Subject: outdoor pan-tilt unit, 300 a year

Hello,

We build fixed observation posts and need a small outdoor pan-tilt unit with a side-mounted payload arm, to aim cameras and laser rangefinders. We expect to take 300 a year and would like to pay no more than 1,800 euros each.

The payload weighs up to 5.44 kg, is up to 100 mm wide and has a 1/4-20 camera thread. We balance it to within 25 mm of the tilt axis. Without payload, on 30 V, the unit should reach 300°/s in pan and 60°/s in tilt. Normal travel is at least 140° each way in pan, 25° up and 40° down. With the soft limits lifted we need a full circle and 70° down. Steps should be no coarser than 0.02° in pan and 0.005° in tilt. If the power fails, the payload must not drop. A fitter must also be able to aim both axes by hand with the power off.

The supply is 12 to 30 V, and the unit may draw 13 W at most. We command it over RS-232 or RS-485. Our cable ends in a 19-contact MIL-C-26482 plug, shell size 14. Eight of its contacts must pass straight through to a cable tail for the payload.

The posts stand in the open: IP66, −20 to +60 °C.

The unit bolts down on a 100 × 140 mm pedestal plate, with four 1/4-20 screws from below on 71 × 76.2 mm. Connector and cable fittings may overhang the plate. Under our hood there is 185 mm of height at any tilt angle, and 200 mm of radius round the pan axis, payload and cable tail aside. One person carries it up a ladder with the payload, so please keep the unit under 2.8 kg.

Regards,
Procurement, observation systems

**Design reasoning**

**Where the load goes**

The payload weighs 5.44 × 9.81 = 53 N. It is 100 mm wide and has to stand clear of the arm's root, so its centre lands about 123 mm from the pan axis. That gives 53.4 × 0.123 = 6.6 N·m of overturning moment, which turns with the head. In tilt, 25 mm of imbalance asks for 53.4 × 0.025 = 1.3 N·m, held all day.

I put the controller in a flat box on the pedestal, with the pan gearbox on it and the tilt gearbox above. Both motors lie horizontally and point forward; at pan zero the camera looks the other way, over the rear. An upright pan motor on top of the box would need 47 mm of body and 24 mm of shaft where the lying one needs a 46 mm housing. That adds 25 mm to a unit that already sweeps to 167 mm, and the hood allows 185.

The pan shaft carries the whole moment. Its bearings are 40 mm apart, so each sees about 6.6 / 0.040 = 165 N. The neck is 10 mm: 6,550 / 98 mm³ = 67 MPa. The weakest section is lower down, where a 2.5 mm pin crosses the 8 mm wheel seat: 2,260 / 23.5 mm³ = 96 MPa. That is modest for hardened 420 stainless. A 6.35 mm shaft throughout would survive too, at 261 MPa in the neck, but would bend six times as much there, and this is a pointing device. The neck is pressed into the tilt housing and locked by two M5 set screws on flats.

The arm could be milled from a 205 × 73 × 38 mm billet, nearly all of it chips. At this price I bend it from 2.5 mm S355 sheet instead. A flat shelf would droop about 1.1° under the payload, so its edges fold down into ribs, and two gussets join it to the web. The web narrows to 26 mm. If it carried all the moment alone it would see 4,530 / 27 mm³ = 167 MPa, under half of yield. A turned washer also props it on the end of the tilt shaft.

Two 9.5 mm aluminium legs carry the arm on a 6.35 mm tilt shaft. The right leg is cross-pinned. The left one is slit and clamped last, after a disc spring has taken the play out of the bearings with an estimated 110 N.

**One worm that holds, one that runs**

Spur gears or belts would let the payload drop without a brake. A worm with one start and a 2.74° lead angle locks itself, since an estimated efficiency of 35% means a friction angle of about 5°, and with 70 teeth it gives 70:1. An eighth step of a 1.8° motor is then 0.225 / 70 = 0.0032°.

The same pair in pan would need 50 × 70 = 3,500 motor rpm for 300°/s. Back EMF is about 17 V at 875 rpm, so 30 V cannot drive that. Four starts give 17.5:1, 875 rpm and 0.013° a step. The price is that pan does not lock. On a level pedestal gravity does not load it, and detent and seals should hold about 1 N·m.

Lead angles of 11.85° and 2.74° put both pairs on 22.75 mm centres, so one motor and one motor face serve both axes. The pan motor gives 0.26 N·m. Less 0.012 for its seals, through 17.5:1 at 70% and less 0.15 for the O-ring, that is 2.9 N·m. I rate it at 2. Bringing the payload, taken as a point, to 90°/s in 0.1 s takes 0.082 kg·m² × 15.7 = 1.3 N·m. The tilt motor is held to 0.18 N·m: 0.168 × 70 × 0.35 − 0.05 = 4.1 N·m, rated 2.5 against the 1.3 needed.

The worms are case-hardened 16MnCr5 on phosphor bronze wheels. They hang on the motor shafts. An outer bearing would fix the worm's axis, and I want to set the mesh by sliding each motor 0.2 mm either way in its pilot bore. The overhang costs (28 N × 26 mm + 76 N × 5.2 mm) / 12.3 mm³ = 91 MPa in the tilt motor's 5 mm shaft under the payload. The motor's own captive bearings take the thrust.

Both motors have a rear shaft with a knob. One turn moves pan by 21° and tilt by 5°.

**A full circle without a slip ring**

A full circle needs no slip ring, which would be dear and one more thing to seal. A 6 mm cable loop outside joins the two gearboxes. It needs a hard stop, but two fixed 3 mm pins at 14.5 mm radius would use up 24° of the circle. So the head's pin pushes a bronze dog along an arc slot until a rubber buffer stops it, at ±182°. Tilt stops on two pegs, at 37° up and 83° down.

Steps are counted from an optical switch on each axis. Encoders would show a lost step, but the price speaks against them, so the unit has to be homed again after a stall.

The loop's lower end plugs in just behind the pan gearbox's side cover, so a snagged loop is changed without opening the controller. At its upper end the cap and the tilt motor have to come off, and the tilt mesh is then set again. The worm leaves with that motor and the payload could swing down on the fitter's hands, so the service instructions, which are still to be written and packed with every unit, must begin with taking the payload off. The payload tail runs through the base itself, and changing that does mean opening it.

**Milled, cut and sealed**

At 300 a year, casting tools for the housings would be paid for before the first delivery, and bearing seats, grooves and threads would still need milling. I mill box, lid, housings, covers and legs from 6061-T6 and anodise them. That asks for pockets with generous corner radii and few set-ups. Shafts, collars and worms are turned, wheels hobbed, vanes and front plate laser-cut, and gaskets cut from sheet. Motors, bearings, glands, connector and switches are bought.

Still joints get rubber cords in grooves or flat nitrile gaskets. Turning joints get greased O-rings squeezed by a tenth: one under the head, one at each tilt bearing. Each tilt bearing's flange stands outside, so it goes in with sealant. The motors are bought sealed.

**Putting it together**

Each motor is plugged in while still loose, then drawn on by four long M3 screws from the rear. The pan wheel slides in from the side, and the head comes down with its shaft through bearing, wheel and foot bearing, where a clip holds it. The wheels are fixed by screwed pins, so nobody hammers against the bearings. The lid is bolted under the head from below, and the tilt gears follow. Both meshes are set and run in before the covers close. The finished head then goes onto the box, with four screws from underneath. Last come the left leg, the arm and the clamp screw.

**Check against the brief**

- Payload: met at 5.44 kg on the middle hole. A 100 mm camera there clears the gussets by about 10 mm.
- Speed: 300 and 60°/s unloaded at 30 V, to be tested. I expect two thirds of that at 12 V.
- Travel: missed for a long camera over the front (see the end); otherwise met, with ±159°, 31° up and 47° down; ±180° and 80° down with limits lifted. That the loop stays clear of the arm and of a camera looking down over the full circle is to be tested.
- Steps: met, 0.013° and 0.0032°.
- Power off: tilt locks by its lead angle; holding under vibration is to be tested. Hand aiming is met by the knobs: under the payload, tilt takes 1.3 / (70 × 0.35) + 0.012 = 0.07 N·m, about 10 N at the rim of the 13 mm knob, before the motor's slight detent.
- 13 W: to be tested, with one axis at a time at its rated torque. Pan at 2 N·m and 90°/s takes 5.2 W through gears and seals and at most 6.6 W in the windings. That leaves about 1.2 W for drivers, logic and the resting axis. Both axes at full torque would exceed the limit, so the controller has to cap the joint draw of the two motors at 11.8 W, which slows moves on both axes at once. That cap is not in the model yet.
- Supply range, serial lines, connector and eight through conductors: provided. The receptacle has socket contacts, so your plug needs pins; does it have them?
- IP66 and −20 to +60 °C: to be tested.
- Pedestal: met, 87.4 × 122.3 mm on the given holes.
- Height 167 mm at the worst tilt, radius 177 mm: met.
- Mass: met, 2.44 kg.
- Price: not costed; parts, machining and assembly have to be priced against your 1,800 euros before release. Open-loop steppers, the cable loop, the bent arm and the absence of casting tools serve it.

One need is missed: full travel with a long camera. With the arm over the front, the pan knob lies 59 mm below the tilt axis, so a long camera looking steeply down can strike it. No unit may ship until the controller itself blocks that corner, worked out from the camera's size for pan motor, knob, box, cable fittings and loop. The model doesn't have this block yet, nor a homing routine. In homing, the controller is to raise tilt until the switch's beam opens at 47° down or is cut at 31° up, bring it level and only then turn pan; the level arm passes 6 mm above the pan housing. A beam still cut after 40° means that the arm is on its upper stop, so tilt then comes down until the beam opens. Raising the lens lowers the camera's tail, and with the arm obliquely over the front a camera 250 mm long can strike the cable fittings. A homing path clear of them has still to be worked out along with the block. How long are your cameras, and can you spare that corner?

design.py (build123d, millimetres) builds the pieces and their assembly, and ends with product, the parts list, where each made piece names the folder of its shop programs. Its other words: bodies: what moves as one, the first standing still; joins: how the copies of a body hold; joints: a tree, each at 0 in the pose drawn; couples: gears, screws, belts and cables; followers: pushed along until they touch; cables: drawn only; order: each copy with the way it comes from, and how far; show: about six seconds of the product at work; stands: false if it is held, hung or bolted down; mounted: what a wall, door or bench holds; pushed: stays until it is moved on; in_place: wound, tied or threaded where it sits; carries: the load of its use; yearly: how many are made in a year; spec: the ratings, loads, sizes and flows of such a product; drives: what moves each axis; tools: tool points with their payload. Part 1 of 3:

FILE: design.py
"""Pan-tilt unit: two stepper-driven worm gearboxes on a sealed controller box, with a side-mount arm."""
from collections import namedtuple
from functools import cache
from math import acos, asin, cos, degrees, pi, radians, sin, sqrt, tan

from build123d import *


X, Y, Z = Vector(1, 0, 0), Vector(0, 1, 0), Vector(0, 0, 1)
BOTH = (-1, 1)
CORNERS = [(a, b) for a in BOTH for b in BOTH]
ON_BASE = (Align.CENTER, Align.CENTER, Align.MIN)

PAN, TILT = -2, 3
PAN_LIMIT, PAN_EXTENDED = 159, 180
TILT_FORWARD, TILT_BACK, TILT_EXTENDED = 31, 47, 80

# Threads, fits and seals
QUARTER = 6.35  # 1/4-20 UNC
GLAND_THREAD = 12  # M12 x 1.5
PITCH = {2: 0.4, 2.5: 0.45, 3: 0.5, 4: 0.7, 5: 0.8, QUARTER: 1.27, GLAND_THREAD: 1.5}
TAP_DRILL = {2: 1.6, 2.5: 2.05, 3: 2.5, 4: 3.3, 5: 4.2, QUARTER: 5.1, GLAND_THREAD: 10.5}
CLEARANCE = {2: 2.2, 2.5: 2.9, 3: 3.4, 5: 5.2, QUARTER: 6.7}
CHIP_ROOM = 3  # pitches drilled under a blind thread
LEAD_IN = 0.3  # chamfer at seats and shaft ends
SPIGOT_PLAY = 0.15  # a side
GASKET_T, GASKET_GAP = 0.5, 0.4  # flat nitrile gaskets of 50 Shore, free and squeezed
GROOVE_W, GROOVE_DEPTH, CORD_W, CORD_T = 3, 1.2, 2, 1.5  # silicone gaskets in grooves
DOWEL_D, DOWEL_L, DOWEL_DEPTH, DOWEL_SEAT, DOWEL_SLIP = 3, 8, 5, 2.98, 3.1
PIN_D, WORM_PIN_D, PIN_GRIP = 2.5, 1.5, 0.06  # cross pins; ISO 8752 spring pins press on their holes
REAM_STOCK, REAM_ROOM = 0.2, 0.6  # the drill under a blind reamed hole is so much smaller and deeper

# Shafts and bearings
Bearing = namedtuple("Bearing", "bore inner_d d width flange_d flange_t")
AXIS_BEARING = Bearing(6.35, 8.9, 15.875, 4.98, 17.53, 1.07)  # FR4ZZ, at both sides of the tilt shaft and the pan shaft's foot
NECK_BEARING = Bearing(10, 12.9, 19, 5, 21, 1)  # F6800ZZ, under the head
MOTOR_BEARING = Bearing(5, 8.2, 16, 5, 0, 0)  # 625ZZ
SHAFT_PLAY, SEAT_PRESS, SOCKET_PRESS = 0.01, 0.01, 0.02  # shafts in rings and hubs, rings in seats, the pan shaft in the head
SHAFT_BORE, PAN_WHEEL_BORE = AXIS_BEARING.bore, 8
SHAFT_D, PAN_SEAT_D, PAN_NECK_D = SHAFT_BORE - SHAFT_PLAY, PAN_WHEEL_BORE - SHAFT_PLAY, NECK_BEARING.bore - SHAFT_PLAY
BEARING_SEAT, NECK_SEAT, SOCKET_D = AXIS_BEARING.d - SEAT_PRESS, NECK_BEARING.d - SEAT_PRESS, PAN_NECK_D - SOCKET_PRESS
FOOT_BEARING_Z, FOOT_RECESS_D, NECK_RECESS_D, SHIM_BORE, SHIM_D, SHIM_T = 1.7, 18, 22, 10.1, 13, 0.5
CLIP_GROOVE, CLIP_T, CLIP_SLOT, CLIP_LAND = 5.84, 0.64, 0.77, 0.85  # ASME B18.27 ring for a 1/4 inch shaft

# Turning seals: greased O-rings, squeezed by a tenth
AXIS_SEAL, AXIS_SEAL_ROOM = (14, 1.8), 1.62  # between each tilt bearing's ground flange and its collar
HEAD_SEAL, HEAD_SEAL_ROOM, HEAD_SEAL_W = (36, 2), 1.8, 2.3  # in a groove under the head, outside the pan stop
HEAD_SEAL_R = sum(HEAD_SEAL) / 2
COLLAR_D, COLLAR_BOSS, COLLAR_SEAT, COLLAR_RECESS_D, SHAFT_SEAL, SHAFT_SEAL_ROOM = 17.9, 0.4, 2, 18.2, (6, 1), (7.9, 1.3)

# Worm gears: normal module 0.5, right-handed; the lead angles give both pairs the same centres
# Each wheel is throated round its worm. Run in, two teeth bear along 3.5 mm each: about 300 MPa at the rated torque.
# The hardened flanks of the worms are lapped instead of ground
MODULE, TEETH, PRESSURE, BACKLASH, CENTRES = 0.5, 70, 20, 0.02, 22.75
DEDENDUM = 1.25 * MODULE


class GearPair:
    def __init__(self, starts, lead_angle):
        self.starts, self.lead_angle, self.ratio = starts, lead_angle, TEETH / starts
        self.pitch = pi * MODULE / cos(radians(lead_angle))
        self.lead = starts * self.pitch
        self.wheel_r = TEETH * self.pitch / (2 * pi)
        self.worm_r = CENTRES - self.wheel_r
        self.root_gap = round(self.pitch / 2 + BACKLASH - 2 * DEDENDUM * tan(radians(PRESSURE)), 2)


PAN_GEARS, TILT_GEARS = GearPair(4, 11.85), GearPair(1, 2.74)
WORM_HALF, WORM_NOSE, WORM_NECK_D, WORM_END, WORM_BORE, WORM_PIN_Z = 6, 0.5, 8, -19, 5.02, -9  # bonded and pinned to the motor's shaft
WHEEL_W, THROAT_R, THROAT_RISE, RIM_RISE = 5, 6.5, 0.25, 0.1
HUB_D, HUB_END, HUB_PLAY = 18, -10.7, 0.2  # the hub rests on the housing until its pin draws it clear
HUB_PIN_Z, HUB_PIN_THREAD, HUB_PIN_BODY, HUB_PIN_L, HUB_PIN_SINK = -6.5, 4, 4.6, 16, 3.3  # a screwed pin, whose cone seats in the shaft
HUB_PIN_TOP = HUB_PIN_BODY + (HUB_PIN_THREAD - HUB_PIN_SINK) / 2
SUMP, GREASE_W, GREASE_BORE = 7.25, 17, 12  # the wall behind each worm, and the grease packed against it
VANE_SCREW_R, VANE_SCREW_ANGLES = 10.5, (120, 240)
VANE_SCREWS = [(VANE_SCREW_R * cos(radians(a)), VANE_SCREW_R * sin(radians(a)), WHEEL_W / 2) for a in VANE_SCREW_ANGLES]

# Motors: NEMA 17
MOTOR_W, MOTOR_L, BELL_L, MOTOR_BOLTS, PILOT_D, PILOT_H = 42, 47, 12.5, 31, 22, 2
MOTOR_SHAFT, MOTOR_FLAT, SHAFT_FRONT, SHAFT_REAR, MOTOR_THREAD = 5, 2, 24, 12, 4.5
BELL_ROOM_D, BELL_ROOM_L, ROTOR_PLAY, TIE_SEAT, SET_SCREW_L = 36, 5.5, 0.05, 2.6, 4
MOTOR_BEARING_Z, LIP_SEAL_D, LIP_SEAL_T, LIP_GRIP = BELL_L - BELL_ROOM_L - MOTOR_BEARING.width, 10, 2, 0.6  # at both ends
# Each motor seats metal to metal. Its pilot slides by the take-up toward the wheel or away from it, to set the mesh; its screws hold it there.
PILOT_BORE, TAKE_UP, PORT_DEPTH, MOTOR_HOLE = 22.02, 0.2, 6, 3.5
MOTOR_GROOVE, MOTOR_GROOVE_W, MOTOR_GROOVE_DEPTH, MOTOR_CORD = (-18.9, 18.9, -18.9, 18.9, 3.4), 2.2, 0.8, (1.4, 1)
# Its leads leave through the mounting face into a bay that is walled off from the gears; +Y of the face is toward the wheel
LEAD_PORT, LEAD_D, GROMMET_D, GROMMET_IN, GROMMET_OUT = (13.9, -7.15), 2, 3.5, 3, 1.5
BAY, BAY_DEPTH, BAY_EXIT_Y = (11.8, 16, -12.6, 12.6, 2), 17, -12.7
DOME_D, DOME_T = 9.4, 0.6  # sealing washers of the motor screws, on the rear faces
KNOB_D, KNOB_L, SKIRT_D, KNOB_GAP, KNOB_SCREW_Z, INLAY_D, INLAY_T = 13, 16.5, 23, 0.4, 7, 10, 0.4

# Base box; origin on the pan axis at the underside
BASE_W, BASE_FRONT, BASE_REAR, BOX_H, EDGE_R = 87.4, -100.7, 21.6, 33.4, 0.5
BOX_FLOOR, BOX_WALL, BOX_FRONT_WALL, ROOM_R = 7.5, 6, 11, 5.5
ROOM_X, ROOM_FRONT, ROOM_REAR = BASE_W / 2 - BOX_WALL, BASE_FRONT + BOX_FRONT_WALL, BASE_REAR - BOX_WALL
ROOM_MID = (ROOM_FRONT + ROOM_REAR) / 2
POST_W, POST_L, POST_TOP, POST_R = 9, 21, 26.9, 3  # corner posts for lid and pedestal screws
LID_SCREW_INSET, LID_SCREW_SEAT, LID_SCREW_BORE, LID_WASHER = 4.7, 7.5, 8, (3.2, 7, 0.5)
LID_SCREWS = [(a * (ROOM_X - LID_SCREW_INSET), y) for a in BOTH for y in (ROOM_FRONT + LID_SCREW_INSET, ROOM_REAR - LID_SCREW_INSET)]
PEDESTAL_HOLES, PEDESTAL_DEPTH = [(a * 35.5, ROOM_MID + b * 38.1, 0) for a, b in CORNERS], 12  # 1/4-20 UNC
RECEPTACLE_X, RECEPTACLE_Z, RECEPTACLE_BOLTS, RECEPTACLE_HOLE = 17.5, 16.8, 23, 21.5  # MIL-C-26482 shell 14
RECEPTACLE_W, RECEPTACLE_T, RECESS_W, RECESS_R, RECESS_DEPTH = 29.4, 1.6, 31, 3.5, 0.8
RECESS_Y = BASE_FRONT + RECESS_DEPTH
BARREL_D, BARREL_L, BAYONET_D, BAYONET_L, BAYONET_Z, BAYONET_ANGLES = 22.2, 11.7, 2, 2.2, 8.5, (100, 220, 340)
TAIL_D, TAIL_L, INSERT_D, CUP_L = 20.9, 10, 16, 3  # the back of an MS3112 shell 14, and its solder cups
CUP_Y = RECESS_Y - GASKET_GAP + TAIL_L + CUP_L
RECEPTACLE_SCREWS = [(RECEPTACLE_X + a * RECEPTACLE_BOLTS / 2, RECESS_Y, RECEPTACLE_Z + b * RECEPTACLE_BOLTS / 2) for a, b in CORNERS]
RELIEF_AT = (-19.3, BASE_FRONT, 23)
FRONT_HOLES, SHORT_THREAD = [(RELIEF_AT[0] + a * 10.7, BASE_FRONT, 6.6) for a in BOTH], 4.8
COVER_THREAD = 7  # depth of the M2.5 threads under covers and flanges

# Controller board and its JST PH sockets (x, y, turn, ways)
BOARD_T, BOARD_GAP, BOARD_FRONT, BOARD_HOLE, SPACER_H, SPACER_STUD, SPACER_THREAD = 1.6, 1.2, -77.6, 3.2, 5, 3, 4
BOARD_Z = BOX_FLOOR + SPACER_H
BOARD_SCREWS = [(-31.5, -62), (31.5, -62), (-22.5, 9), (22.5, 9)]
SOCKETS = {"power": (22, -66, 0, 2), "serial": (10, -62, 0, 6), "pan motor": (-31, -46, 90, 4), "pan switch": (-21, -56, 0, 3), "tilt": (31, -45, 90, 8)}
SOCKET_PITCH, SOCKET_HOLE, SOCKET_H, PLUG_TOP, PLUG_GRIP = 2, 0.75, 6, 8, 0.04

# Lid; origin on the pan axis at the seam
LID_T = 3.2
LID_SPIGOT, LUG_DEPTH, LUG_W, LUG_R, LUG_THREAD, LID_DOWEL_DEPTH = 2.5, 6.3, 9.5, 3, 6, 3.5
TAPE_D, TAPE_T, TAPE_RECESS, TAPE_RECESS_DEPTH = 20, 0.1, 20.5, 0.3
LABEL_SIZE, LABEL_Y, LABEL_T = (46, 15), -86, 0.2

# Pan housing; origin on the pan axis at its underside
PAN_Z = BOX_H + LID_T
HALF_DEPTH, PAN_LEFT, PAN_RIGHT, PAN_H, PAN_WORM_Z = BASE_REAR, -BASE_W / 2, 22.6, 46, 24.6
PAN_FACE = Plane((-CENTRES, -HALF_DEPTH, PAN_WORM_Z), x_dir=-Z, z_dir=-Y)
POCKET_Y, POCKET_R, PAN_FLOOR, PAN_CEILING, PAN_POCKET_END = 19, 6.5, PAN_WORM_Z + HUB_END - HUB_PLAY, 42, -CENTRES - SUMP
MOUTH_FLOOR, MOUTH_END, FOOT_RECESS_DEPTH = 6.5, 19.3, FOOT_BEARING_Z + AXIS_BEARING.flange_t
WIRE_HOLE, WIRE_HOLE_D, BUSH_SEAT_D, BUSH_SEAT_DEPTH = (11.5, -10.5), 10, 12, 1
WELL = (-16, -4, MOUTH_FLOOR, 20, 5.5)  # finger room from the side cover to the loop's socket
BUSH_D, BUSH_BORE, BUSH_RING_D, BUSH_RING_T, BUSH_LEAD_X = 9.9, 8, 11.6, 0.8, -2.9
BUSH_ENDS = (BUSH_SEAT_DEPTH - LID_T - LID_SPIGOT, BUSH_SEAT_DEPTH + MOUTH_FLOOR)
BAY_HOLE, BAY_HOLE_D, LID_HOLE, LID_HOLE_D = (-CENTRES, BAY_EXIT_Y), 7, (-CENTRES, -11), 11  # each passes one plug of the pan motor's lead
HEAD_BOLTS, HEAD_DOWELS = [(-20.8, 0), (14.2, 0)], [(-32, -11), (9, 12)]
HEAD_BOLT_L, MOTOR_SCREW_L, HEAD_GROOVE_INSET = 15.9, 48, 2.8
SCREW_Y = 18.8  # cover and cap screws
COVER_SCREWS = [(a * SCREW_Y, PAN_H / 2 + b * 20.2) for a, b in CORNERS]
COVER_T, COVER_GLAND = 2, (-10.5, 14.7)
COVER_SPIGOT, COVER_PAD, PAD_FOOT = 3.2, 5.5, 28.6
PLATE_X, PLATE_SIZE, PLATE_R, PLATE_T, DSUB_SCREWS = 10.2, (19, 42), 3.5, 1.5, 25
DSUB_W, DSUB_LONG, DSUB_SHORT, DSUB_R = 10, 19.4, 16, 3.2  # blanked DE-9 opening
PLATE_SCREWS = [(PLATE_X, -HALF_DEPTH, PAN_WORM_Z + a * DSUB_SCREWS / 2) for a in BOTH]
PLATE_THREAD, PLATE_SCREW_L, PLATE_GROOVE = 3.2, 4, (-7.3, 7.3, -16.5, 16.5, 7)

# Pan stop: a dowel in a ring groove pushes a greased dog along an arc slot, against a rubber buffer at either end
STOP_R, STOP_ANGLE, STOP_SLOT_W, STOP_SLOT_DEPTH, STOP_SLOT_HALF, STOP_DEPTH = 14.5, 115, 4.2, 3, 71, 2.4
DOG_W, DOG_H, DOG_HALF, BUFFER_W, BUFFER_HALF = 4, 5.8, 7, 3.4, 14
BUFFER_ANGLE = STOP_SLOT_HALF + degrees((STOP_SLOT_W - BUFFER_W) / 2 / STOP_R) - BUFFER_HALF
DOG_TRAVEL = BUFFER_ANGLE - BUFFER_HALF - DOG_HALF - 2 * degrees(asin((DOG_W + BUFFER_W) / 4 / STOP_R))

# Tilt housing; origin on the pan axis at its underside
HOUSING_GAP, TILT_AXIS_Z, TILT_W, TILT_H = 0.7, 127, 42, 57
TILT_Z = PAN_Z + PAN_H + HOUSING_GAP
NECK_RECESS_DEPTH, HEAD_SEAL_DEPTH = NECK_BEARING.flange_t + SHIM_T - HOUSING_GAP, HEAD_SEAL_ROOM - HOUSING_GAP
AXIS_H = TILT_AXIS_Z - TILT_Z
TILT_WORM_Z = AXIS_H - CENTRES
TILT_FACE = Plane((0, -HALF_DEPTH, TILT_WORM_Z), x_dir=X, z_dir=-Y)
TILT_LEFT, TILT_RIGHT, TILT_FLOOR, SOCKET_DEPTH, SOCKET_LEAD_IN = HUB_END - HUB_PLAY, 9, TILT_WORM_Z - SUMP, 12.2, 0.8
LEDGE_X, LEDGE_Z = 15, 47.5  # room for the limit switch; it lies to one side, so the cap's spigot enters one way only
DUCT, DUCT_D, DUCT_END, LOBE, LOBE_DEPTH = (11, -16.6), 4.5, 31.5, (9.1, BAY[1], 8.4, *BAY[3:]), 6.6  # the switch's lead, from the bay
LOCK_D, LOCK_Z, LOCK_FLAT, LOCK_FLAT_W, LOCK_L, LOCK_RELIEF = 5, 6.5, 4.2, 5.6, 10, 7  # set screws on the pan shaft
STOP_DOWEL = (-STOP_R * cos(radians(STOP_ANGLE)), -STOP_R * sin(radians(STOP_ANGLE)), STOP_DEPTH)
TILT_GLAND = (TILT_W / 2, BAY_EXIT_Y, TILT_WORM_Z)
CAP_SCREWS = [(a * 18.3, b * SCREW_Y) for a, b in CORNERS]
CAP_H, CAP_FLAT, CAP_R, CAP_EAR, NOTCH_R = 8, 12.7, 10, 1.7, 3.2
CAP_SPIGOT, CAP_POCKET, CAP_POCKET_TOP = 1, (4, 15.5), 5.5  # room for the wheel's rim
CAP_LEAD_X, CAP_LEAD_Y, CAP_LEAD_W, CAP_LEAD_TOP = 12.5, (-16, 13.5), 2.5, 1.2  # groove that leads the cores over the switch

# Legs; origin on the tilt axis at the inner face
LEG_SPAN, LEG_W, LEG_T, LEG_UP, LEG_DOWN, LEG_BEVEL, LEG_PIN_L = 64.3, 25.4, 9.5, 32.5, 11.5, 4.2, 24
LEG_X, FLANGE_X = LEG_SPAN / 2 - LEG_T, TILT_W / 2 + AXIS_BEARING.flange_t
COLLAR_L = LEG_X + COLLAR_SEAT - FLANGE_X
ARM_SCREW_Y = 6.3
SLIT_W, CLAMP_DROP, CLAMP_BORE, CLAMP_SEAT, ARM_THREAD = 1, 7.5, 6, 4, 9
# The preload screw clamps arm and washer solid on the shaft's end, which spaces the legs and props the arm's web.
# Only the disc spring in the clamp leg loads the bearings, with about 110 N.
PRELOAD_SPIGOT, PRELOAD_THREAD, PRELOAD_D, PRELOAD_HOLE = 0.6, 8, 9, 4
DISC_BORE, DISC_D, DISC_T, DISC_FREE, DISC_FITTED = 7.2, 14, 0.35, 0.8, 0.55  # DIN 2093 C 14
CLAMP_RECESS = COLLAR_SEAT + DISC_FITTED
TILT_SHAFT_ENDS = (PRELOAD_SPIGOT - LEG_SPAN / 2, LEG_SPAN / 2)

# Stop pegs in the tilt housing, for the pinned leg; (y, z) from the tilt axis
PEG_L, PEG_DEPTH, FRONT_PEG = 10, 5, (-18.5, 1)  # it stops the leg at +37 degrees
REAR_PEG_Y, REAR_STOP = 17, 83  # 1.5 d inside the rear face, and the angle at which the leg meets it
REAR_PEG = (REAR_PEG_Y, (REAR_PEG_Y * cos(radians(REAR_STOP)) - (LEG_W + DOWEL_D) / 2) / sin(radians(REAR_STOP)))
PEGS = [(TILT_W / 2, y, AXIS_H + z) for y, z in (FRONT_PEG, REAR_PEG)]

# Pan shaft; origin at its wheel's centre
CLIP_Z, PAN_SEAT_END = FOOT_BEARING_Z - CLIP_T - PAN_WORM_Z, HUB_END - 1
PAN_SHAFT_ENDS = (CLIP_Z - CLIP_LAND, TILT_Z - PAN_Z - PAN_WORM_Z + SOCKET_DEPTH + REAM_ROOM)
PAN_SHOULDER = WHEEL_W / 2 + HUB_PLAY  # clear of the wheel, which only its pin locates
PAN_SHAFT_STEPS = [(SHAFT_D, PAN_SHAFT_ENDS[0], PAN_SEAT_END), (PAN_SEAT_D, PAN_SEAT_END, PAN_SHOULDER), (PAN_NECK_D, PAN_SHOULDER, PAN_SHAFT_ENDS[1])]
SHAFT_FLAT_Z = TILT_Z - PAN_Z - PAN_WORM_Z + LOCK_Z

# Side arm; origin where the axes cross
ARM_T, ARM_R, ARM_W, ARM_END, ARM_CORNER, WEB_X, SHELF_Z, SHELF_END = 2.5, 2.5, 38, 31.6, 3, -36.7, -24.8, -173.5
NECK_W, NECK_R, GUSSET_TOP, GUSSET_TOE, GUSSET_TOE_Z, GUSSET_CROWN = 26, 0.9, 16, -63, -23, -42
SEAM_Z, SEAM_GAP, RIB_BOTTOM, RIB_ROOT, RIB_NOSE_R, RELIEF_W = -26.7, 0.3, -38.2, -45, 7.5, 2.5
PRELOAD_L = -WEB_X - LEG_SPAN / 2
SHELF_HOLES = [-84.7 - 19.05 * k for k in range(5)]  # for 1/4-20 camera screws
ARM_SCREWS, ARM_SINK = [(a * (LEG_X + LEG_T / 2), b * ARM_SCREW_Y, LEG_UP + ARM_T) for a, b in CORNERS], 6.8

# Limit switches and vanes, about their wheel's centre
SWITCH_BACK, SWITCH_SLOT, SWITCH_THROAT, SWITCH_Z, SWITCH_H, SWITCH_EAR, SWITCH_SCREW = 3.7, 3, 4, 5.1, 7, 1.5, (8, 4.5)
SWITCH_THREAD, SWITCH_PLUG = 4.2, (-1.5, -7, 5.5)
COVER_SENSOR_HOLES = [(-COVER_PAD, a * SWITCH_SCREW[0], PAN_WORM_Z + SWITCH_Z + SWITCH_SCREW[1]) for a in BOTH]
CAP_SENSOR_HOLES = [(SWITCH_Z + SWITCH_SCREW[1], a * SWITCH_SCREW[0], -CAP_SPIGOT) for a in BOTH]
PAN_BEAM_R = PAN_RIGHT + GASKET_GAP - COVER_PAD - SWITCH_BACK
TILT_BEAM_R = TILT_H + GASKET_GAP - CAP_SPIGOT - AXIS_H - SWITCH_BACK
VANE_T, VANE_BEND, VANE_H, VANE_HUB_R, VANE_LUG, VANE_PLAY = 0.5, 0.5, 5.8, 7.2, 5.5, 0.2


def vane_tab(beam_r, start, end):
    """Radius, width and angle of a flat tab that keeps the beam cut from a limit to beyond the hard stop."""
    half = radians(end - start) / 2
    radius = 2 * beam_r * cos(half) / (1 + cos(half))
    return radius, 2 * radius * tan(half), (start + end) / 2


PAN_VANE = [vane_tab(PAN_BEAM_R, PAN_LIMIT, 360 - PAN_LIMIT)]
TILT_VANE = [vane_tab(TILT_BEAM_R, -TILT_FORWARD - 20, -TILT_FORWARD), vane_tab(TILT_BEAM_R, TILT_BACK, TILT_EXTENDED + 7)]

# Cables and glands
INLINE_T, INLINE_W, INLINE_L, INLINE_OUT = 3.7, 7, 8, 3  # connector of each motor and of the loop; its plug passes a gland's thread
CORE_D = 1  # cores that lie side by side
LOOP_D, PAYLOAD_D, GLAND_AF, GLAND_STUB, GLAND_L, RELIEF_STUB, RELIEF_L = 6, 7, 15, 5, 19, 8, 44


# Outlines, as corners (u, v, radius)

def frame(u0, u1, v0, v1, r=0, grow=0):
    """A rectangle with round corners, grown on all sides."""
    r = r + grow if r else 0
    return [(u0 - grow, v0 - grow, r), (u1 + grow, v0 - grow, r), (u1 + grow, v1 + grow, r), (u0 - grow, v1 + grow, r)]


def cross(gap, front, r_out, r_in):
    """The room between the box's corner posts, less a gap."""
    wide, narrow = ROOM_X - gap, ROOM_X - POST_W - gap
    low, high = ROOM_FRONT + POST_L + gap, ROOM_REAR - POST_L - gap
    right = [(narrow, front, r_out), (narrow, low, r_in), (wide, low, r_out), (wide, high, r_out), (narrow, high, r_in), (narrow, ROOM_REAR - gap, r_out)]
    return right + [(-u, v, r) for u, v, r in reversed(right)]


BASE_PLAN = (-BASE_W / 2, BASE_W / 2, BASE_FRONT, BASE_REAR, EDGE_R)
ROOM_PLAN = (-ROOM_X, ROOM_X, ROOM_FRONT, ROOM_REAR, ROOM_R)
ROOM_CROSS = cross(0, ROOM_FRONT, ROOM_R, POST_R)
BOARD_OUTLINE = cross(BOARD_GAP, BOARD_FRONT, ROOM_R - BOARD_GAP, POST_R + BOARD_GAP)
LID_GROOVE = (-ROOM_X - BOX_WALL / 2, ROOM_X + BOX_WALL / 2, ROOM_FRONT - BOX_WALL / 2, ROOM_REAR + BOX_WALL / 2, ROOM_R + BOX_WALL / 2)
HEAD_GROOVE = (PAN_LEFT + HEAD_GROOVE_INSET, PAN_RIGHT - HEAD_GROOVE_INSET, HEAD_GROOVE_INSET - HALF_DEPTH, HALF_DEPTH - HEAD_GROOVE_INSET, 5)
RECESS_PLAN = (RECEPTACLE_X - RECESS_W / 2, RECEPTACLE_X + RECESS_W / 2, RECEPTACLE_Z - RECESS_W / 2, RECEPTACLE_Z + RECESS_W / 2, RECESS_R)
PAN_SECTION = (-HALF_DEPTH, HALF_DEPTH, 0, PAN_H)
PAN_POCKET = (-POCKET_Y, POCKET_Y, PAN_FLOOR, PAN_CEILING, POCKET_R)
PAN_MOUTH = (-POCKET_Y, POCKET_Y, MOUTH_FLOOR, PAN_CEILING, POCKET_R)
COVER_PAD_PLAN = (-POCKET_Y, POCKET_Y, PAD_FOOT, PAN_CEILING, POCKET_R)
TILT_PLAN = (-TILT_W / 2, TILT_W / 2, -HALF_DEPTH, HALF_DEPTH)
TILT_POCKET = (TILT_LEFT, TILT_RIGHT, -POCKET_Y, POCKET_Y, POCKET_R)
TILT_MOUTH = (TILT_LEFT, LEDGE_X, -POCKET_Y, POCKET_Y, NOTCH_R)
CAP_POCKET_PLAN = (-CAP_POCKET[0], CAP_POCKET[0], -CAP_POCKET[1], CAP_POCKET[1], NOTCH_R)
CAP_NOTCHES = [frame(x + (a - 2) * NOTCH_R, x + (a + 2) * NOTCH_R, y + (b - 2) * NOTCH_R, y + (b + 2) * NOTCH_R, NOTCH_R) for (x, y), (a, b) in zip(CAP_SCREWS, CORNERS)]
DSUB = [(a * DSUB_W / 2, b * long / 2, DSUB_R) for a, b, long in ((-1, -1, DSUB_SHORT), (1, -1, DSUB_LONG), (1, 1, DSUB_LONG), (-1, 1, DSUB_SHORT))]
CLAMP_LEG_OUTLINE = frame(-LEG_W / 2, LEG_W / 2, -LEG_DOWN, LEG_UP)
PINNED_LEG_OUTLINE = [(-LEG_W / 2, LEG_BEVEL - LEG_DOWN, 0), (LEG_BEVEL - LEG_W / 2, -LEG_DOWN, 0), *CLAMP_LEG_OUTLINE[1:]]
LUGS = [[(x, y, ROOM_R - SPIGOT_PLAY), (x - a * LUG_W, y, LUG_R), (x - a * LUG_W, y - b * LUG_W, LUG_R), (x, y - b * LUG_W, LUG_R)]
        for a, b in CORNERS for x, y in [(a * (ROOM_X - SPIGOT_PLAY), ROOM_MID + b * (ROOM_REAR - ROOM_MID - SPIGOT_PLAY))]]
ARM_OUT = ARM_R + ARM_T
ARM_TOP, WEB_OUT, ARM_FLAT = LEG_UP + ARM_T, WEB_X - ARM_T, ARM_W / 2 - ARM_OUT
GUSSET_FOOT, RIB_START = SHELF_Z + ARM_R + RELIEF_W / 2, GUSSET_TOE - 1
GUSSET = [(WEB_X - ARM_OUT, GUSSET_TOP), (GUSSET_CROWN, GUSSET_TOP), (GUSSET_TOE, GUSSET_TOE_Z, 3), (GUSSET_TOE + 1.5, SEAM_Z),
          (RIB_ROOT, SEAM_Z), (RIB_ROOT, GUSSET_FOOT), (WEB_X - ARM_OUT, GUSSET_FOOT)]
RIB = [(SHELF_END, SHELF_Z - ARM_OUT), (SHELF_END, RIB_BOTTOM, RIB_NOSE_R), (RIB_ROOT, RIB_BOTTOM, ARM_CORNER), (RIB_ROOT, SEAM_Z - SEAM_GAP),
       (RIB_START + RELIEF_W, SEAM_Z - SEAM_GAP), (RIB_START + RELIEF_W, SHELF_Z - ARM_OUT), (RIB_START, SHELF_Z - ARM_OUT)]
WAIST = [(ARM_W / 2, ARM_TOP - ARM_OUT), (NECK_W / 2, GUSSET_TOP + RELIEF_W / 2, NECK_R), (NECK_W / 2, GUSSET_TOP, NECK_R)]


def level(points, z):
    return [(p[0], p[1], z) for p in points]


def motor_holes(face, y):
    return [(face.origin.X + a * MOTOR_BOLTS / 2, y, face.origin.Z + b * MOTOR_BOLTS / 2) for a, b in CORNERS]


def pilot_ends(face):
    return [tuple(face.from_local_coords((0, v))) for v in (-TAKE_UP, TAKE_UP)]


def on_face(face, corners):
    """An outline on a motor's face, in its housing's XZ."""
    return [(p.X, p.Z, r) for u, v, r in corners for p in [face.from_local_coords((u, v))]]


def behind_plate(corners):
    return [(PLATE_X + u, PAN_WORM_Z + v, r) for u, v, r in corners]


def ream_drill(d):
    return round(20 * (d - REAM_STOCK)) / 20


# Features

def outline(corners, *inner):
    """A sketch of one outline, less any inner ones."""
    with BuildSketch() as sketch:
        Polygon(*[c[:2] for c in corners], align=None)
        for u, v, *r in corners:
            if any(r):
                fillet(sketch.vertices().sort_by_distance((u, v))[0], r[0])
        for hole in inner:
            add(outline(hole), mode=Mode.SUBTRACT)
    return sketch.sketch


def pad(sketch, start, end, axis="Z", mode=Mode.ADD):
    """Extrudes a sketch between two coordinates of an axis; it lies in XY, XZ or YZ."""
    plane, way = {"X": (Plane.YZ, X), "Y": (Plane.XZ, Y), "Z": (Plane.XY, Z)}[axis]
    extrude(Pos(way * min(start, end)) * (plane * sketch), abs(end - start), dir=way, mode=mode)


def pocket(sketch, start, end, axis="Z"):
    pad(sketch, start, end, axis, Mode.SUBTRACT)


def turned(profile):
    """A solid of revolution about Z from (radius, z) points."""
    with BuildPart() as solid:
        revolve(Plane.XZ * outline(profile), Axis.Z)
    return solid.part


def bores(points, way, profile):
    """Cuts a round hole of (radius, depth) steps into the face at each point."""
    cutter = turned([(0, 0), *profile])
    with Locations(*[Plane(p, z_dir=way) for p in points]):
        add(cutter, mode=Mode.SUBTRACT)


def holes(points, way, d, depth, lead_in=0, point=False):
    mouth = [(d / 2 + lead_in, 0), (d / 2, lead_in)] if lead_in else [(d / 2, 0)]
    bores(points, way, [*mouth, (d / 2, depth), (0, depth + 0.3 * d * point)])


def tapped(points, way, d, depth):
    core, bottom = TAP_DRILL[d], depth + CHIP_ROOM * PITCH[d]
    bores(points, way, [(d / 2, 0), (d / 2, depth), (core / 2, depth), (core / 2, bottom), (0, bottom + 0.3 * core)])


def reamed(points, way, d, depth, point=True):
    core, bottom = ream_drill(d), depth + REAM_ROOM
    bores(points, way, [(d / 2 + LEAD_IN, 0), (d / 2, LEAD_IN), (d / 2, depth), (core / 2, depth), (core / 2, bottom), (0, bottom + 0.3 * core * point)])


def arc_slot(middle, half, width):
    with BuildSketch() as sketch:
        with BuildLine(mode=Mode.PRIVATE):
            arc = CenterArc((0, 0), STOP_R, middle - half, 2 * half)
        SlotArc(arc, width)
    return sketch.sketch


def hexagon(across):
    with BuildSketch() as sketch:
        RegularPolygon(across / 2, 6, major_radius=False)
    return sketch.sketch


def ring_groove(radius, width, depth):
    add(turned(frame(radius - width / 2, radius + width / 2, 0, depth)), mode=Mode.SUBTRACT)


def motor_face(face):
    """NEMA 17 pilot, which the worm passes, the bay for the leads, the gasket's groove, and the screw holes from the rear."""
    holes(pilot_ends(face), Y, PILOT_BORE, PORT_DEPTH, LEAD_IN)
    pocket(outline(on_face(face, frame(*BAY))), -HALF_DEPTH, BAY_DEPTH - HALF_DEPTH, "Y")
    pocket(outline(*[on_face(face, frame(*MOTOR_GROOVE, -a * MOTOR_GROOVE_W / 2)) for a in BOTH]), -HALF_DEPTH, MOTOR_GROOVE_DEPTH - HALF_DEPTH, "Y")
    holes(motor_holes(face, -HALF_DEPTH), Y, MOTOR_HOLE, 2 * HALF_DEPTH)


# Base

def make_base_box():
    with BuildPart() as box:
        pad(outline(frame(*BASE_PLAN)), 0, BOX_H)
        pocket(outline(frame(*ROOM_PLAN)), POST_TOP, BOX_H)
        pocket(outline(ROOM_CROSS), BOX_FLOOR, POST_TOP)
        pocket(outline(frame(*LID_GROOVE, GROOVE_W / 2), frame(*LID_GROOVE, -GROOVE_W / 2)), BOX_H - GROOVE_DEPTH, BOX_H)
        tapped(level(BOARD_SCREWS, BOX_FLOOR), -Z, 3, SPACER_THREAD)
        holes(level(LID_SCREWS, 0), Z, CLEARANCE[3], POST_TOP)
        holes(level(LID_SCREWS, 0), Z, LID_SCREW_BORE, LID_SCREW_SEAT)
        tapped(PEDESTAL_HOLES, Z, QUARTER, PEDESTAL_DEPTH)
        pocket(outline(frame(*RECESS_PLAN)), BASE_FRONT, RECESS_Y, "Y")
        holes([(RECEPTACLE_X, RECESS_Y, RECEPTACLE_Z)], Y, RECEPTACLE_HOLE, BOX_FRONT_WALL - RECESS_DEPTH + 2, LEAD_IN)
        tapped(RECEPTACLE_SCREWS, Y, 2.5, COVER_THREAD)
        holes([RELIEF_AT], Y, GLAND_THREAD, BOX_FRONT_WALL + 2)
        tapped(FRONT_HOLES, Y, 3, SHORT_THREAD)
    return box.part


def make_base_lid():
    with BuildPart() as lid:
        pad(outline(frame(*BASE_PLAN)), 0, LID_T)
        pad(outline(frame(*ROOM_PLAN, -SPIGOT_PLAY)), -LID_SPIGOT, 0)
        for lug in LUGS:
            pad(outline(lug), -LUG_DEPTH, -LID_SPIGOT)
        tapped(level(LID_SCREWS, -LUG_DEPTH), Z, 3, LUG_THREAD)
        pocket(outline(frame(*HEAD_GROOVE, GROOVE_W / 2), frame(*HEAD_GROOVE, -GROOVE_W / 2)), LID_T - GROOVE_DEPTH, LID_T)
        holes(level(HEAD_BOLTS, LID_T), -Z, CLEARANCE[QUARTER], LID_T + LID_SPIGOT)
        holes(level([WIRE_HOLE], LID_T), -Z, WIRE_HOLE_D, LID_T + LID_SPIGOT)
        holes(level([WIRE_HOLE], LID_T), -Z, BUSH_SEAT_D, BUSH_SEAT_DEPTH)
        holes(level([LID_HOLE], LID_T), -Z, LID_HOLE_D, LID_T + LID_SPIGOT)
        holes(level(HEAD_DOWELS, LID_T), -Z, DOWEL_SLIP, LID_DOWEL_DEPTH, LEAD_IN, point=True)
        holes([(0, 0, LID_T)], -Z, TAPE_RECESS, TAPE_RECESS_DEPTH)
    return lid.part


def make_groove_gasket(groove, width=CORD_W, thickness=CORD_T):
    with BuildPart() as gasket:
        pad(outline(frame(*groove, width / 2), frame(*groove, -width / 2)), 0, thickness)
    return gasket.part


def make_cable_bush():
    """Carries the loop's socket in the wire hole; its ring is caught between lid and pan housing."""
    (low, high), r, ring = BUSH_ENDS, BUSH_D / 2, BUSH_RING_D / 2
    with BuildPart() as bush:
        add(turned([(0, low), (r, low), (r, 0), (ring, 0), (ring, BUSH_RING_T), (r, BUSH_RING_T), (r, high), (0, high)]))
        holes([(0, 0, low)], Z, BUSH_BORE, -low, LEAD_IN)
        holes([(0, 0, high)], -Z, BUSH_BORE, high, LEAD_IN)
    return bush.part


def make_bush_potting():
    """Holds the socket and the pan switch's lead, and shuts the gearbox off from the board."""
    with BuildPart() as potting:
        Cylinder(BUSH_BORE / 2, BUSH_ENDS[1], align=ON_BASE)
        pocket(inline_section(), BUSH_SEAT_DEPTH, BUSH_ENDS[1])
        holes([(0, 0, 0)], Z, LEAD_D, BUSH_SEAT_DEPTH)
        holes([(BUSH_LEAD_X, 0, 0)], Z, CORE_D, BUSH_ENDS[1])
    return potting.part


def make_label():
    with BuildPart() as label:
        with BuildSketch():
            RectangleRounded(*LABEL_SIZE, 1)
        extrude(amount=LABEL_T)
    return label.part


def make_controller_board():
    with BuildPart() as board:
        pad(outline(BOARD_OUTLINE), 0, BOARD_T)
        holes(level(BOARD_SCREWS, 0), Z, BOARD_HOLE, BOARD_T)
        for x, y, turn, ways in SOCKETS.values():
            with Locations(Pos(x, y) * Rot(0, 0, turn)), GridLocations(SOCKET_PITCH, 0, ways, 1):
                Hole(SOCKET_HOLE / 2)
    return board.part


# Gear housings

def make_pan_housing():
    with BuildPart() as housing:
        pad(outline(frame(*PAN_SECTION)), PAN_LEFT, PAN_RIGHT, "X")
        pocket(outline(frame(*PAN_POCKET)), PAN_POCKET_END, PAN_RIGHT, "X")
        pocket(outline(frame(*PAN_MOUTH)), MOUTH_END, PAN_RIGHT, "X")
        pocket(outline(frame(*WELL)), WIRE_HOLE[0], MOUTH_END, "X")
        tapped([(PAN_RIGHT, y, z) for y, z in COVER_SCREWS], -X, 2.5, COVER_THREAD)
        holes([(0, 0, 0)], Z, FOOT_RECESS_D, FOOT_RECESS_DEPTH)
        holes([(0, 0, FOOT_RECESS_DEPTH)], Z, BEARING_SEAT, PAN_FLOOR, LEAD_IN)
        holes([(0, 0, PAN_H)], -Z, NECK_SEAT, PAN_H - PAN_CEILING, LEAD_IN)
        holes(level(HEAD_BOLTS, 0), Z, QUARTER, PAN_FLOOR)
        holes(level([WIRE_HOLE], 0), Z, WIRE_HOLE_D, PAN_FLOOR + 2)
        holes(level([BAY_HOLE], 0), Z, BAY_HOLE_D, PAN_WORM_Z - LEAD_PORT[0])
        reamed(level(HEAD_DOWELS, 0), Z, DOWEL_SEAT, DOWEL_DEPTH)
        pocket(arc_slot(STOP_ANGLE, STOP_SLOT_HALF, STOP_SLOT_W), PAN_H - STOP_SLOT_DEPTH, PAN_H)
        motor_face(PAN_FACE)
        pocket(outline(behind_plate(DSUB)), -HALF_DEPTH, PORT_DEPTH - HALF_DEPTH, "Y")
        pocket(outline(*[behind_plate(frame(*PLATE_GROOVE, -a * GROOVE_W / 2)) for a in BOTH]), -HALF_DEPTH, GROOVE_DEPTH - HALF_DEPTH, "Y")
        tapped(PLATE_SCREWS, Y, 2.5, PLATE_THREAD)
    return housing.part


def make_side_cover():
    """Closes the pan gear pocket; it carries the lower gland and the pan limit switch."""
    with BuildPart() as cover:
        pad(outline(frame(*PAN_SECTION)), 0, COVER_T, "X")
        pad(outline(frame(*PAN_MOUTH, -SPIGOT_PLAY)), -COVER_SPIGOT, 0, "X")
        pad(outline(frame(*COVER_PAD_PLAN, -SPIGOT_PLAY)), -COVER_PAD, -COVER_SPIGOT, "X")
        holes([(0, y, z) for y, z in COVER_SCREWS], X, CLEARANCE[2.5], COVER_T)
        holes([(COVER_T, *COVER_GLAND)], -X, GLAND_THREAD, COVER_T + COVER_SPIGOT)
        tapped(COVER_SENSOR_HOLES, X, 2, SWITCH_THREAD)
    return cover.part


def make_front_plate():
    with BuildPart() as plate:
        with BuildSketch():
            RectangleRounded(*PLATE_SIZE, PLATE_R)
            with GridLocations(0, DSUB_SCREWS, 1, 2):
                Circle(CLEARANCE[2.5] / 2, mode=Mode.SUBTRACT)
        extrude(amount=PLATE_T)
    return plate.part


def make_tilt_housing():
    with BuildPart() as housing:
        pad(outline(frame(*TILT_PLAN)), 0, TILT_H)
        pocket(outline(frame(*TILT_POCKET)), TILT_FLOOR, TILT_H)
        pocket(outline(frame(*TILT_MOUTH)), LEDGE_Z, TILT_H)
        tapped(level(CAP_SCREWS, TILT_H), -Z, 2.5, COVER_THREAD)
        for a in BOTH:
            holes([(a * TILT_W / 2, 0, AXIS_H)], X * -a, BEARING_SEAT, TILT_W / 2, LEAD_IN)
            holes([(0, a * HALF_DEPTH, LOCK_Z)], Y * -a, CLEARANCE[LOCK_D], LOCK_RELIEF, point=True)
        holes([(0, HALF_DEPTH, LOCK_Z)], -Y, LOCK_D, 2 * HALF_DEPTH)
        holes([(0, 0, 0)], Z, NECK_RECESS_D, NECK_RECESS_DEPTH)
        reamed([(0, 0, NECK_RECESS_DEPTH)], Z, SOCKET_D, SOCKET_DEPTH - NECK_RECESS_DEPTH, point=False)
        ring_groove(STOP_R, STOP_SLOT_W, STOP_DEPTH)
        ring_groove(HEAD_SEAL_R, HEAD_SEAL_W, HEAD_SEAL_DEPTH)
        reamed([STOP_DOWEL], Z, DOWEL_SEAT, DOWEL_L - STOP_DEPTH)
        reamed(PEGS, -X, DOWEL_SEAT, PEG_DEPTH)
        motor_face(TILT_FACE)
        holes([TILT_GLAND], -X, GLAND_THREAD, TILT_W / 2 - LEAD_PORT[0])
        pocket(outline(on_face(TILT_FACE, frame(*LOBE))), -HALF_DEPTH, LOBE_DEPTH - HALF_DEPTH, "Y")
        holes(level([DUCT], LEDGE_Z), -Z, DUCT_D, LEDGE_Z - DUCT_END, point=True)
    return housing.part


def make_tilt_cap():
    """The arched cap; it carries the tilt limit switch."""
    with BuildSketch() as groove:
        SlotCenterPoint((CAP_LEAD_X, sum(CAP_LEAD_Y) / 2), (CAP_LEAD_X, CAP_LEAD_Y[1]), CAP_LEAD_W)
    with BuildPart() as cap:
        pad(outline(frame(*TILT_PLAN)), 0, CAP_H)
        arch = frame(-CAP_FLAT - CAP_R, CAP_FLAT + CAP_R, CAP_H - 3 * CAP_R, CAP_H, CAP_R)
        pad(outline(arch), -TILT_W, TILT_W, "X", Mode.INTERSECT)
        for notch in CAP_NOTCHES:
            pocket(outline(notch), CAP_EAR, CAP_H)
        pad(outline(frame(*TILT_MOUTH, -SPIGOT_PLAY)), -CAP_SPIGOT, 0)
        pocket(groove.sketch, -CAP_SPIGOT, CAP_LEAD_TOP)
        pocket(outline(frame(*CAP_POCKET_PLAN)), -CAP_SPIGOT, CAP_POCKET_TOP)
        holes(level(CAP_SCREWS, 0), Z, CLEARANCE[2.5], CAP_EAR)
        tapped(CAP_SENSOR_HOLES, Z, 2, SWITCH_THREAD)
    return cap.part


def make_stop_dog():
    with BuildPart() as dog:
        pad(arc_slot(90, DOG_HALF, DOG_W), 0, DOG_H)
    return dog.part


def make_stop_buffer():
    """Of 90 Shore; it takes the 0.1 J of the rated payload at 90 degrees a second."""
    with BuildPart() as buffer:
        pad(arc_slot(90, BUFFER_HALF, BUFFER_W), 0, STOP_SLOT_DEPTH)
    return buffer.part


def flat_gasket(sketch, *hole_sets):
    with BuildPart() as gasket:
        pad(sketch, 0, GASKET_T)
        for points, d in hole_sets:
            holes(level(points, 0), Z, d, GASKET_T)
    return gasket.part


def make_cover_gasket():
    return flat_gasket(outline(frame(*PAN_SECTION), frame(*PAN_MOUTH)), (COVER_SCREWS, CLEARANCE[2.5]))


def make_cap_gasket():
    return flat_gasket(outline(frame(*TILT_PLAN), frame(*TILT_MOUTH)), (CAP_SCREWS, CLEARANCE[2.5]))


def make_motor_gasket():
    return make_groove_gasket(MOTOR_GROOVE, *MOTOR_CORD)


def make_receptacle_gasket():
    half = RECEPTACLE_W / 2
    return flat_gasket(outline(frame(-half, half, -half, half, 3)), ([(0, 0)], RECEPTACLE_HOLE), (square(RECEPTACLE_BOLTS), CLEARANCE[2.5]))


# Gears, shafts and vanes

def polar(r, angle):
    return (r * cos(angle), r * sin(angle))


def throat(z):
    """How far the tooth spaces rise round the worm, at a distance from the middle of the face; the ends are relieved."""
    return min(THROAT_R - sqrt(THROAT_R ** 2 - z ** 2), THROAT_RISE)


def wheel_section(gears, z):
    """Involute teeth at a height; the first is centred on +X in the middle of the face."""
    base, root = gears.wheel_r * cos(radians(PRESSURE)), gears.wheel_r - DEDENDUM + throat(z)
    tip = gears.wheel_r + MODULE + RIM_RISE * (2 * z / WHEEL_W) ** 2

    def involute(r):
        return tan(acos(base / r)) - acos(base / r)

    def half_tooth(r):
        return ((gears.pitch / 2 - BACKLASH) / 2 + throat(z) * tan(radians(PRESSURE))) / gears.wheel_r + involute(gears.wheel_r) - involute(r)

    rising, falling = ([polar(r, a * half_tooth(r)) for r in (root, (root + tip) / 2, tip)] for a in BOTH)
    with BuildLine() as tooth:
        ThreePointArc(*rising)
        Line(rising[2], falling[2])
        ThreePointArc(*reversed(falling))
        Line(falling[0], polar(root, 2 * pi / TEETH - half_tooth(root)))
    twist = degrees(z * tan(radians(gears.lead_angle)) / gears.wheel_r)
    return Wire([edge.rotate(Axis.Z, twist + 360 * k / TEETH).translate(Z * z) for k in range(TEETH) for edge in tooth.edges()])


def make_wheel(gears, bore):
    with BuildPart() as wheel:
        loft([Face(wheel_section(gears, k * WHEEL_W / 4)) for k in range(-2, 3)])
        add(rod(HUB_D, HUB_END, 0))
        holes([(0, 0, HUB_END)], Z, bore, -HUB_END, LEAD_IN)
        holes([(0, 0, WHEEL_W / 2)], -Z, bore, WHEEL_W / 2, LEAD_IN)
        holes([(HUB_D / 2, 0, HUB_PIN_Z)], -X, HUB_PIN_THREAD, HUB_D / 2)
        holes([(0, 0, HUB_PIN_Z)], -X, PIN_D, HUB_D / 2)
        holes(VANE_SCREWS, -Z, 2, WHEEL_W)
    return wheel.part


def worm_groove(gears):
    """One turn of the gap between two threads, starting on +X."""
    root, outer, narrow = gears.worm_r - DEDENDUM, gears.worm_r + DEDENDUM, gears.root_gap / 2
    wide = narrow + (outer - root) * tan(radians(PRESSURE))
    with BuildPart() as groove:
        with BuildLine() as path:
            Helix(gears.lead, gears.lead, gears.worm_r)
        sweep(Plane.XZ * outline([(root, -narrow), (outer, -wide), (outer, wide), (root, narrow)]), path.line, is_frenet=True)
    return groove.part


def make_worm(gears):
    groove, turns = worm_groove(gears), int((WORM_HALF + gears.pitch / 2) / gears.lead) + 1
    tip, neck = gears.worm_r + MODULE, WORM_NECK_D / 2
    with BuildPart() as worm:
        add(turned([(0, WORM_HALF), (tip - WORM_NOSE, WORM_HALF), (tip, WORM_HALF - WORM_NOSE), (tip, -WORM_HALF), (0, -WORM_HALF)]), rotation=(0, 0, 45))
        for start in range(gears.starts):
            for k in range(-turns, turns):
                with Locations(Pos(0, 0, k * gears.lead) * Rot(0, 0, 360 * start / gears.starts)):
                    add(groove, mode=Mode.SUBTRACT)
        add(turned(frame(0, neck, WORM_END, 0)))
        holes([(0, 0, WORM_END)], Z, WORM_BORE, WORM_HALF - WORM_END, LEAD_IN)
        holes([(neck, 0, WORM_PIN_Z)], -X, WORM_PIN_D, WORM_NECK_D)
    return worm.part


def make_grease():
    """The worm dips in it and carries it to the wheel."""
    with BuildPart() as grease:
        pad(outline(frame(-GREASE_W / 2, GREASE_W / 2, -POCKET_Y, POCKET_Y, POCKET_R)), -SUMP, 0, "Y")
        Cylinder(GREASE_BORE / 2, 2 * POCKET_Y, mode=Mode.SUBTRACT)
    return grease.part


def rod(d, start, end, lead_in=LEAD_IN):
    r = d / 2
    return turned([(0, start), (r - lead_in, start), (r, start + lead_in), (r, end - lead_in), (r - lead_in, end), (0, end)])

def hub_pin_hole(d):
    holes([(d / 2, 0, HUB_PIN_Z)], -X, PIN_D, d, (HUB_PIN_SINK - PIN_D) / 2)


def make_pan_shaft():
    """Its neck is pressed home in the head; it goes down through bearing, wheel and foot bearing, step by step."""
    (foot, low, step), (seat, _, shoulder), (neck, _, top) = [(d / 2, start, end) for d, start, end in PAN_SHAFT_STEPS]
    with BuildPart() as shaft:
        add(turned([(0, low), (foot - LEAD_IN, low), (foot, low + LEAD_IN), (foot, step), (seat - LEAD_IN, step), (seat, step + LEAD_IN), (seat, shoulder),
                    (neck - LEAD_IN, shoulder), (neck, shoulder + LEAD_IN), (neck, top - SOCKET_LEAD_IN), (neck - SOCKET_LEAD_IN, top), (0, top)]))
        add(turned(frame(CLIP_GROOVE / 2, SHAFT_D, CLIP_Z, CLIP_Z + CLIP_SLOT)), mode=Mode.SUBTRACT)
        hub_pin_hole(PAN_SEAT_D)
        for a in BOTH:
            pocket(outline(frame(-neck, neck, SHAFT_FLAT_Z - LOCK_FLAT_W / 2, SHAFT_FLAT_Z + LOCK_FLAT_W / 2)), a * LOCK_FLAT, a * PAN_NECK_D, "Y")
    return shaft.part


def make_tilt_shaft():
    with BuildPart() as shaft:
        add(rod(SHAFT_D, *TILT_SHAFT_ENDS))
        hub_pin_hole(SHAFT_D)
        holes([(0, SHAFT_D / 2, LEG_X + LEG_T / 2)], -Y, PIN_D, SHAFT_D)
        tapped([(0, 0, TILT_SHAFT_ENDS[0])], Z, 3, PRELOAD_THREAD)
    return shaft.part


def make_seal_collar():
    """Its boss bears on the inner ring, its step carries the axis seal, and the shaft seal in its back shuts off the leg's slit or pin hole."""
    boss, step, rim = AXIS_BEARING.inner_d / 2, AXIS_SEAL[0] / 2, COLLAR_D / 2
    with BuildPart() as collar:
        add(turned([(0, 0), (boss, 0), (boss, -COLLAR_BOSS), (step, -COLLAR_BOSS), (step, -AXIS_SEAL_ROOM), (rim, -AXIS_SEAL_ROOM), (rim, -COLLAR_L), (0, -COLLAR_L)]))
        holes([(0, 0, 0)], -Z, SHAFT_BORE, COLLAR_L, LEAD_IN)
        holes([(0, 0, -COLLAR_L)], Z, *SHAFT_SEAL_ROOM, LEAD_IN)
    return collar.part


def make_preload_washer():
    """Its spigot enters the clamp leg and seats on the shaft's end."""
    spigot, rim = SHAFT_BORE / 2 - SPIGOT_PLAY, PRELOAD_D / 2
    with BuildPart() as washer:
        add(turned([(0, PRELOAD_SPIGOT), (spigot, PRELOAD_SPIGOT), (spigot, 0), (rim, 0), (rim, -PRELOAD_L), (0, -PRELOAD_L)]))
        Hole(CLEARANCE[3] / 2)
    return washer.part


def vane_plate(arms, shaft):
    """The vane's hub, screw lugs and (reach, width, angle) arms."""
    with BuildSketch() as plate:
        Circle(VANE_HUB_R)
        for x, y, _ in VANE_SCREWS:
            SlotCenterPoint((x / 2, y / 2), (x, y), VANE_LUG)
        for reach, width, angle in arms:
            Rectangle(reach, width, rotation=angle, align=(Align.MIN, Align.CENTER))
        Circle((shaft + VANE_PLAY) / 2, mode=Mode.SUBTRACT)
        with Locations([p[:2] for p in VANE_SCREWS]):
            Circle(CLEARANCE[2] / 2, mode=Mode.SUBTRACT)
    return plate.sketch


def make_vane(tabs, shaft):
    """Its tabs cut the switch's beam at the limits of travel."""
    with BuildPart() as vane:
        pad(vane_plate([(radius - VANE_T / 2 - VANE_BEND, width, angle) for radius, width, angle in tabs], shaft), 0, VANE_T)
        for radius, width, angle in tabs:
            inner, outer = radius - VANE_T / 2, radius + VANE_T / 2
            tab = outline([(VANE_HUB_R, 0), (outer, 0, VANE_BEND + VANE_T), (outer, VANE_H), (inner, VANE_H), (inner, VANE_T, VANE_BEND), (VANE_HUB_R, VANE_T)])
            extrude(Rot(0, 0, angle) * (Plane.XZ * tab), width / 2, both=True)
    return vane.part


# Bracket

def leg_blank(corners, side, recess):
    with BuildPart() as leg:
        pad(outline(corners), 0, side * LEG_T, "X")
        holes([(0, 0, 0)], X * side, COLLAR_RECESS_D, recess)
        holes([(side * recess, 0, 0)], X * side, SHAFT_BORE, LEG_T, LEAD_IN)
        tapped([(side * LEG_T / 2, a * ARM_SCREW_Y, LEG_UP) for a in BOTH], -Z, 3, ARM_THREAD)
    return leg.part


def make_pinned_leg():
    """Its bevel passes the front stop peg."""
    with BuildPart() as leg:
        add(leg_blank(PINNED_LEG_OUTLINE, 1, COLLAR_SEAT))
        holes([(LEG_T / 2, -LEG_W / 2, 0)], Y, PIN_D, LEG_W, LEAD_IN)
    return leg.part


def make_clamp_leg():
    rear = [(-LEG_T / 2, LEG_W / 2, -CLAMP_DROP)]
    with BuildPart() as leg:
        add(leg_blank(CLAMP_LEG_OUTLINE, -1, CLAMP_RECESS))
        pocket(outline(frame(-SLIT_W / 2, SLIT_W / 2, -LEG_DOWN, 0)), -LEG_T, 0, "X")
        holes(rear, -Y, CLAMP_BORE, CLAMP_SEAT)
        holes(rear, -Y, CLEARANCE[3], LEG_W / 2)
        holes(rear, -Y, 3, LEG_W)
    return leg.part


def make_side_arm():
    """One sheet: top, web with two gussets, and shelf with two ribs."""
    # Each gusset is butt-welded to its rib; the seam is drawn without its bead
    side = [(ARM_END, ARM_TOP), (WEB_OUT, ARM_TOP, ARM_OUT), (WEB_OUT, SHELF_Z, ARM_R), (SHELF_END, SHELF_Z),
            (SHELF_END, SHELF_Z - ARM_T), (WEB_X, SHELF_Z - ARM_T, ARM_OUT), (WEB_X, LEG_UP, ARM_R), (ARM_END, LEG_UP)]
    waist = [*WAIST, (ARM_FLAT, GUSSET_TOP), (ARM_FLAT, RIB_BOTTOM), (ARM_W / 2, RIB_BOTTOM)]
    with BuildSketch() as bend:
        Circle(ARM_OUT)
        Circle(ARM_R, mode=Mode.SUBTRACT)
        Rectangle(ARM_OUT, ARM_OUT, align=Align.MIN, mode=Mode.INTERSECT)
    with BuildPart() as arm:
        pad(outline(side), 0, ARM_W / 2, "Y")
        fillet(arm.edges().filter_by(Axis.Z).sort_by_distance((ARM_END, ARM_W, ARM_TOP))[0], ARM_CORNER)
        pocket(outline(waist), SHELF_END, WEB_X, "X")
        pad(Pos(WEB_X - ARM_OUT, ARM_FLAT) * bend.sketch, GUSSET_FOOT, GUSSET_TOP)
        pad(Pos(ARM_FLAT, SHELF_Z - ARM_OUT) * bend.sketch, SHELF_END, RIB_START, "X")
        for flange in (GUSSET, RIB):
            pad(outline(flange), ARM_W / 2 - ARM_T, ARM_W / 2, "Y")
        mirror(about=Plane.XZ)
        holes([(WEB_X, 0, 0)], -X, PRELOAD_HOLE, ARM_T)
        holes([(0, 0, ARM_TOP), *[(x, 0, SHELF_Z) for x in SHELF_HOLES]], -Z, CLEARANCE[QUARTER], ARM_T)
        holes(ARM_SCREWS, -Z, CLEARANCE[3], ARM_T, (ARM_SINK - CLEARANCE[3]) / 2)
    return arm.part


# Bought units. A motor's mounting face is at z = 0 and its body lies toward +Z.

def square(pitch):
    return [(a * pitch / 2, b * pitch / 2) for a, b in CORNERS]


def octagon(width, corner):
    far, near = width / 2, width / 2 - corner
    return [(far, -near), (far, near), (near, far), (-near, far), (-far, near), (-far, -near), (-near, -far), (near, -far)]


def bell_bore(point, way):
    """Room for the coils, the bearing's seat and shoulder, and the lip seal's bore."""
    for d, depth in ((BELL_ROOM_D, BELL_ROOM_L), (MOTOR_BEARING.d, BELL_L - MOTOR_BEARING_Z), (LIP_SEAL_D, BELL_L + PILOT_H)):
        holes([point], way, d, depth)


def make_motor_front_bell():
    with BuildPart() as bell:
        pad(outline(octagon(MOTOR_W, 3)), 0, BELL_L)
        chamfer(bell.edges().group_by(Axis.Z)[0], 0.5)
        add(rod(PILOT_D, -PILOT_H, 1))
        bell_bore((0, 0, BELL_L), -Z)
        holes(level(square(MOTOR_BOLTS), 0), Z, 3, BELL_L)
        holes(level([LEAD_PORT], 0), Z, GROMMET_D, BELL_L)
    return bell.part


def make_motor_stator():
    with BuildPart() as stator:
        pad(outline(octagon(MOTOR_W, 7)), BELL_L, MOTOR_L - BELL_L)
        with Locations((0, 0, MOTOR_L / 2)), PolarLocations(14.5, 8):
            Box(4, 8, MOTOR_L - 2 * BELL_L + 8)  # the eight coils' end turns
        holes([(0, 0, 0)], Z, 23, MOTOR_L)
        holes(level(square(MOTOR_BOLTS), 0), Z, 3.2, MOTOR_L)
    return stator.part


def make_motor_rear_bell():
    with BuildPart() as bell:
        pad(outline(octagon(MOTOR_W, 3)), MOTOR_L - BELL_L, MOTOR_L)
        chamfer(bell.edges().group_by(Axis.Z)[-1], 1)
        bell_bore((0, 0, MOTOR_L - BELL_L), Z)
        holes(level(square(MOTOR_BOLTS), MOTOR_L), -Z, 3.2, BELL_L)
        holes(level(square(MOTOR_BOLTS), MOTOR_L), -Z, 6.4, TIE_SEAT)
    return bell.part
